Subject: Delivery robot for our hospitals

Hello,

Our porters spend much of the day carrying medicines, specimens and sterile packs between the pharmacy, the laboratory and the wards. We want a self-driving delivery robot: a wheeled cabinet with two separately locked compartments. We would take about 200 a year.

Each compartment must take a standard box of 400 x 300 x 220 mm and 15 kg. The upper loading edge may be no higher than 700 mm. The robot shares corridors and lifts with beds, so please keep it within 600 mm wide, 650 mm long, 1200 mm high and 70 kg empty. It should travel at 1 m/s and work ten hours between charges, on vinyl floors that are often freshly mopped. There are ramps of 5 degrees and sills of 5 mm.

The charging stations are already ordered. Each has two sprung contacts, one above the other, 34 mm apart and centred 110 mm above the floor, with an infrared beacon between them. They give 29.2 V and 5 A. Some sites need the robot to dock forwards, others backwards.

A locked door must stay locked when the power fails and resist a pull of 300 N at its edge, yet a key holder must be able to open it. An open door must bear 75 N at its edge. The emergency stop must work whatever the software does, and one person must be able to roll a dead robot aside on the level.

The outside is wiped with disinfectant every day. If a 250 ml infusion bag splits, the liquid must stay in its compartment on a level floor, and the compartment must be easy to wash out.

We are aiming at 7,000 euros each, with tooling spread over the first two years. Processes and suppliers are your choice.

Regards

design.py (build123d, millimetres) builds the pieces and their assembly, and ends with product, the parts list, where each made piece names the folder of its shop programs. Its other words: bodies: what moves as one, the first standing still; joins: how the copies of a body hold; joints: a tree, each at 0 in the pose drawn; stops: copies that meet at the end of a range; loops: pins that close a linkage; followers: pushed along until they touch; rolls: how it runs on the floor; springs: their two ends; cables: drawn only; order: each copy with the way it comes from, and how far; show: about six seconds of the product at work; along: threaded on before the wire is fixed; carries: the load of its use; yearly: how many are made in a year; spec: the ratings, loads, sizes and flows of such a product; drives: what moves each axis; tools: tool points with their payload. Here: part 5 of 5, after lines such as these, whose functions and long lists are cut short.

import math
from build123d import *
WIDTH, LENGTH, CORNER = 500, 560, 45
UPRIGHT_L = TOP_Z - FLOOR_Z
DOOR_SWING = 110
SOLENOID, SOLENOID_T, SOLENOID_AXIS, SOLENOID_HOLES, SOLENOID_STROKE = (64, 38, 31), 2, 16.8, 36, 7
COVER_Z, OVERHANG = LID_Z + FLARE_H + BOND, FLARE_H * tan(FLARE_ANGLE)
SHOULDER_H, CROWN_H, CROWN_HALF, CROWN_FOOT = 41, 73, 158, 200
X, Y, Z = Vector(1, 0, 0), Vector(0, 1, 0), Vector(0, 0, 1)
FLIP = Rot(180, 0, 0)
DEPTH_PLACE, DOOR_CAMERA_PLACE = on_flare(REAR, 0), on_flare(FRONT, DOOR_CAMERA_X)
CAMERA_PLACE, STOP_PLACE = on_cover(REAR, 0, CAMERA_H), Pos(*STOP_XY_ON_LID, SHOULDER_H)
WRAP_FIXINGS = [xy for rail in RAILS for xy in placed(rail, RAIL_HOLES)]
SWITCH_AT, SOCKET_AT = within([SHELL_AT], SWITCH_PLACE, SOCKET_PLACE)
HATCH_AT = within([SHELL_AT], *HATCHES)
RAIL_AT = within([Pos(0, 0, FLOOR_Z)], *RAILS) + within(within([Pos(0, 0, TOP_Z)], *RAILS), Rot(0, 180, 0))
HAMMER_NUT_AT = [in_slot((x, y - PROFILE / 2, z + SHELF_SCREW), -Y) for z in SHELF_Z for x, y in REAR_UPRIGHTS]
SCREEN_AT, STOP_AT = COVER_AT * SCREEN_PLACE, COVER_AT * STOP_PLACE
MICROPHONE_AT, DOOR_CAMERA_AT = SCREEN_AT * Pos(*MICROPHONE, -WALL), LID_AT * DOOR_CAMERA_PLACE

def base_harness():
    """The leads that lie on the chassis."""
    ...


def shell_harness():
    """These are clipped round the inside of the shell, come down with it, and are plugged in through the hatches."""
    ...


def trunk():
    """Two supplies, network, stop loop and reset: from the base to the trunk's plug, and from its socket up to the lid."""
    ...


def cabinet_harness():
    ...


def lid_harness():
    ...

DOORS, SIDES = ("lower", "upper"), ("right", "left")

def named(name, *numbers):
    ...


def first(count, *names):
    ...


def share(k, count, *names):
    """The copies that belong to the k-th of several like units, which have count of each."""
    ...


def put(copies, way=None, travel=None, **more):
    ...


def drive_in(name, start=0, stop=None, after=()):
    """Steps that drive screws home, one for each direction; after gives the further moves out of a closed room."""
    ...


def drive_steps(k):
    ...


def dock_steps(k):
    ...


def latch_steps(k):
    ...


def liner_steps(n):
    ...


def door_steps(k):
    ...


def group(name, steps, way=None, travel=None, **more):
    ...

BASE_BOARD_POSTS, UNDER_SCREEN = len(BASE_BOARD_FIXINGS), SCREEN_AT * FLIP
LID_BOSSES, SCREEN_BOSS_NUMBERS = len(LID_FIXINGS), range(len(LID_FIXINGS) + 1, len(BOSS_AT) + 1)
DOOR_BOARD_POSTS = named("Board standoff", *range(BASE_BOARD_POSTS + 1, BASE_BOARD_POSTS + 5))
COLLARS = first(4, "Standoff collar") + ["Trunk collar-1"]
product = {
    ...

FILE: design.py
    # Supply rails
    #   25.6 V, 30 A: battery, with a fuse of its own > XT60 and 30 A fuse on the power board.
    #   25.6 V, 5.5 A at most, switched: 7.5 A fuse > rocker switch > the three converters, and the safety relay's contacts.
    #   25.6 V, 13 A rated and 25 A peak, drive rail: two contactors in series, on 4 mm2 leads > power board > motor driver.
    #     After a reset, a prompt safety contact charges the driver through a self-resetting fuse, 22 ohm and a diode; once the driver reports
    #     its voltage, the control board closes the return of the contactors' coils, and holds them at 70%.
    #   29.2 V, 5 A in: each pair of strips and the socket through blocking diodes of its own, so that the idle ones stay dead > 7.5 A fuse.
    #     It needs no running controller, so a flat battery charges too.
    #   12 V, 5 A, twice: converters on the power board > red trunk leads. One feeds the computer with screen, cameras and lidar (2.2 A),
    #     the other the door board with radio, lights and one solenoid (4.4 A).
    #   5 V, 2 A: converter on the power board > control board > sonars and docking receivers.
    #   At the power board the contactors' leads end in a Mini-Fit Sr plug and the rocker switch's in a JST VH plug, so neither fits an XT outlet.
    # Drives and inputs
    #   Hub motors, Hall sensors and encoders: one lead each, through the axle to the driver, which the control board runs over CAN.
    #   Brakes, 0.4 A each: switched rail > a prompt safety contact of their own > orange leads > low-side switch on the power board, which lifts
    #     them at full voltage and holds them at half. Nothing joins them to the drive rail, so the rolling motors can't keep them lifted.
    #     They apply on a stop, the rocker switch, a fuse or the battery's cut-out, and while a charger is in the socket. 8 N m hold 93 kg on 7 degrees.
    #     To push the robot, the lever ahead of each drive wheel is pulled down; the levers' switches lie in the safety relay's own supply.
    #   Stop button: two NC contacts > yellow trunk > safety relay > at once the brakes, the precharge and the driver's quick stop, and 1 s later
    #     both contactors' coils. The control board reads the brakes' feed, and so knows of the stop.
    #     Their mirror contacts lie in the relay's feedback loop, so a welded one bars the reset. The computer stays on.
    #   Reset: lid button > white trunk > safety relay, with no processor between.
    #   Charge: the battery's gauge on CAN, and a sense line from each of the three inlets > power board > control board.
    #   Solenoids, 3 A, compartment lights and light band: low-side switches on the door board; one solenoid at a time.
    #   Hook switches, reed switches, touch pads and start button: inputs of the door board, which reports to the computer over RS-485.
    #     A door counts as locked, and the robot may leave, only while its reed switch and its hook switch are both closed.
    #     The switches' leads end in PH plugs and the 12 V loads' in XH plugs, so neither fits the other's socket.
    #   Sonars and docking receivers: ports of the control board > blue trunk > computer. Both boards have a TVS array at their RS-485 socket.
    #   Lidar, cameras, microphone, loudspeakers, screen and radio: ports of the computer. There is no fan.
    # Energy: standing 52 W (electronics and lights 43, driver, relay and boards 6, contactors 3); under way 89 W (brakes 6, rolling 31).
    #   Driving half the time, 70 W: ten hours take 700 of the pack's 768 Wh.
    "cables": base_harness() + shell_harness() + trunk() + cabinet_harness() + lid_harness(),
    "order": [
        put("Chassis-1"), put(first(BASE_BOARD_POSTS, "Board standoff"), -Z, 20), put(first(2, "Castor nut"), Z, 10),
        put(first(1, "Guide fork", "Guide hub", "Guide tyre"), -Z, 30), *drive_in("Guide screw"),
        put(first(1, "Guide bracket", "Guide arm", "Guide spring", "Sprung guide hub", "Sprung guide tyre"), -Z, 30), *drive_in("Sprung guide screw"),
        *[step for n in (1, 2) for step in group(f"strap {n}", [put(f"Battery strap-{n}"), put(f"Battery pad-{n}", -Z, 20)], Z, 20)], *drive_in("Strap screw"),
        put(first(8, "Pillar"), Z, 20), *drive_in("Pillar screw", 0, 4),
        *[step for k, side in enumerate(SIDES) for step in group(f"{side} drive", drive_steps(k), -Z, 80)], *drive_in("Block screw"),
        *[put(share(k, 1, "Castor plate", "Castor fork", "Castor hubs") + share(k, 2, "Castor tyre"), -Z, 30) for k in range(4)], *drive_in("Castor screw"),
        put(first(2, "Wheel guard"), Z, 80), *drive_in("Guard screw"),
        put(first(1, "Power board", "Control board"), Z, 30), *drive_in("Board screw", 0, BASE_BOARD_POSTS),
        put(first(1, "Motor driver", "Safety relay") + first(2, "Contactor"), Z, 80), *drive_in("Driver screw"),
        *group("deck", [put("Deck-1"), put(first(4, "Stop post"), -Z, 10), *drive_in("Post head screw"), put(first(4, "Buffer"), -Z, 15),
                        put(first(6, "Shell spacer"), Z, 12), put(first(6, "Spacer nut"), -Z, 10)], Z, 80),
        *drive_in("Pillar screw", 4), put(first(4, "Standoff"), Z, 25),
        *group("shell", [
            put("Base shell-1"), *dock_steps(0), *dock_steps(1), put(first(2, "Hatch frame"), HATCH_AT[0] * FLIP, 20),
            put(first(1, "Power switch", "Power switch rocker"), SWITCH_AT, 30),
            put("Charge socket-1", SOCKET_AT, 30), put("Panel nut-1", SOCKET_AT * FLIP, 25)], Z, 220),
        *drive_in("Shell screw"), put(COLLARS, Z, 45),
        *group("cabinet", [
            put("Floor plate-1"), *group("post", [put("Hinge post-1"), put(named("Post dowel", 1, 2), -Z, 12), put(named("Post dowel", 3, 4), Z, 12)], Z, 20),
            put(["Latch post-1", *first(2, "Upright")], Z, 20), *drive_in("Upright foot screw"), put(first(len(HAMMER_NUT_AT), "Hammer nut"), Z, UPRIGHT_L),
            put("Sill-1", -Z, 20), *drive_in("Sill screw"), put("Lidar collar-1", Z, 15), put(first(4, "Lidar spacer"), Z, 12),
            put("Shelf-1", Z, UPRIGHT_L), put("Shelf-2", Z, UPRIGHT_L / 2), *drive_in("Shelf screw")], Z, 40),
        put(first(4, "Cabinet washer"), Z, 10), *drive_in("Cabinet screw"),
        *group("trunk", [put("Trunk sleeve-1"), put("Trunk socket-1", -Z, 25)], Z, 70),
        put("Trunk plug-1", path=[[0, 0, -10], [0, -40, 0], [0, 0, -30], [-80, 0, 0]]),  # through the front hatch
        *group("wrap", [
            put("Wrap-1"), *[put(f"Wrap rail-{n}", place * Rot(-90, 0, 0), 30) for n, place in enumerate(RAIL_AT, 1)],
            *[put(share(k, 1, "Lock barrel", "Lock plug"), X, 30) for k in range(2)], put(first(2, "Lock nut"), -X, 25), put(first(2, "Lock cam"), -X, 10)], Z, UPRIGHT_L + 10),
        *drive_in("Wrap screw", 0, len(WRAP_FIXINGS), after=[Z * 50, -Y * LENGTH]),
        *group("top", [put("Top plate-1"), put(DOOR_BOARD_POSTS, -Z, 20), put(first(3, "Grommet"), Z, 10)], Z, 20),
        *drive_in("Upright head screw"), *drive_in("Wrap screw", len(WRAP_FIXINGS)),
        put("Front frame-1", -Y, 80), *drive_in("Frame screw"), put(first(2, "Lead sleeve"), -Y, 30),
        *[put(share(k, 1, "Ejector body", "Ejector pin"), -Y, 30) for k in range(2)], put(first(2, "Ejector lock nut"), -Y, 12),
        # Each latch goes in, and comes out for service, through its compartment's opening
        *[step for k, door in enumerate(DOORS) for step in group(f"{door} latch", latch_steps(k), path=[[0, 0, 20], [0, 25, 0], [-150, 0, 0], [0, -200, 0]])],
        *drive_in("Latch screw", after=[-X * 50, -Y * 100]), put(first(2, "Compartment light"), path=[[0, 0, -80], [0, -LENGTH, 0]]),
        put(first(1, "Door board", "Computer", "Radio"), Z, 30), *drive_in("Board screw", BASE_BOARD_POSTS), *drive_in("Computer screw"),
        *group("LEDs", [put("LED wall-1"), put("LED strip-1", Z, 20)], Z, 80), put("Light band-1", Z, 80),
        *group("lid", [
            put("Lid tray-1"), put(first(LID_BOSSES, "Boss"), Z, 25), put(first(LID_BOSSES, "Insert"), -Z, 12),
            put("Depth window-1", DEPTH_PLACE, 10), put("Door camera-1", DOOR_CAMERA_AT * FLIP, 15),
            *group("cameras", [put("Camera bracket-1"), put("Depth camera-1", DEPTH_PLACE, 10), put("Colour camera-1", CAMERA_PLACE, 10), *drive_in("Camera screw")], Z, 60),
            *drive_in("Bracket screw"), put(first(2, "Bracket nut"), -Z, 10),
            *group("cover", [
                put("Lid cover-1"), put(named("Boss", *SCREEN_BOSS_NUMBERS), UNDER_SCREEN, 20), put(named("Insert", *SCREEN_BOSS_NUMBERS), UNDER_SCREEN, 12),
                *group("screen", [put(first(1, "Touchscreen", "Display")), put("Screen gasket-1", SCREEN_AT, 10)], UNDER_SCREEN, 40),
                put(first(2, "Screen bar"), UNDER_SCREEN, 20), *drive_in("Screen screw"),
                put(first(2, "Lid button"), SCREEN_AT, 30), put(named("Panel nut", 2, 3), UNDER_SCREEN, 25), put("Microphone-1", UNDER_SCREEN, 10),
                put("Camera window-1", CAMERA_PLACE, 10), put(first(2, "Loudspeaker"), CAMERA_PLACE * FLIP, 10), put("Antenna-1", -Z, 10),
                put(first(1, "Stop button body", "Stop button head"), STOP_AT, 20), put("Stop button nut-1", STOP_AT * FLIP, 15),
                put("Stop button contacts-1", STOP_AT * FLIP, 15)], Z, 90)], Z, 90),
        put(first(LID_BOSSES, "Lid screw"), path=[[0, 0, -60]]),
        # The lidar goes in, and comes out for service, through the lower compartment's opening
        *group("lidar", [put("Lidar plate-1"), put("Lidar-1", -Z, 10), *drive_in("Lidar screw")], path=[[0, 0, 80], [0, -LENGTH, 0]]),
        *drive_in("Lidar plate screw", after=[Z * 50, -Y * LENGTH]),
        *[step for k, door in enumerate(DOORS) for step in group(f"{door} liner", liner_steps(k + 1), -Y, LENGTH)], *drive_in("Liner screw"),
        put(first(2, "Mat"), path=[[0, 0, 20], [0, -LENGTH, 0]]),
        # Each door's striker pushes the hook's tooth down on its way in; the forks are screwed on through the panel's notches while it lies between its pins
        *[step for k, door in enumerate(DOORS) for step in group(f"{door} door back", door_steps(k), -Y, 80)], *drive_in("Fork screw"),
        *[step for k, door in enumerate(DOORS) for step in group(f"{door} skin", [put(f"Door skin-{k + 1}"), put(f"Touch board-{k + 1}", Y, 50)], -Y, 80)],
        *group("battery", [put("Battery tray-1"), put("Battery-1", Z, 40)], -Z, 130), *drive_in("Tray screw"),  # on a stand
        put(first(2, "Hatch"), HATCH_AT[0], 20), *drive_in("Hatch screw"),
    ],
    "show": [
        {"move": {"roll": 500}, "seconds": 1.3},
        *[step for door, swing in (("upper", DOOR_SWING), ("lower", 90)) for step in (
            {"move": {f"{door} latch": SOLENOID_STROKE}, "seconds": 0.15}, {"move": {f"{door} door": swing}, "seconds": 0.9},
            {"move": {f"{door} door": 0}, "seconds": 0.8}, {"move": {f"{door} latch": 0}, "seconds": 0.15})],
        {"move": {"roll": 900}, "seconds": 1},
    ],
    "spec": {
        "grams": 63000,
        "size": [WIDTH + 2 * round(OVERHANG), LENGTH + 2 * round(OVERHANG), round(COVER_Z + CROWN_H)], "volts": 25.6, "watts": 70, "run_hours": 10,
        "loads": [{"joint": "lower door", "newtons": 75}],
    },
}
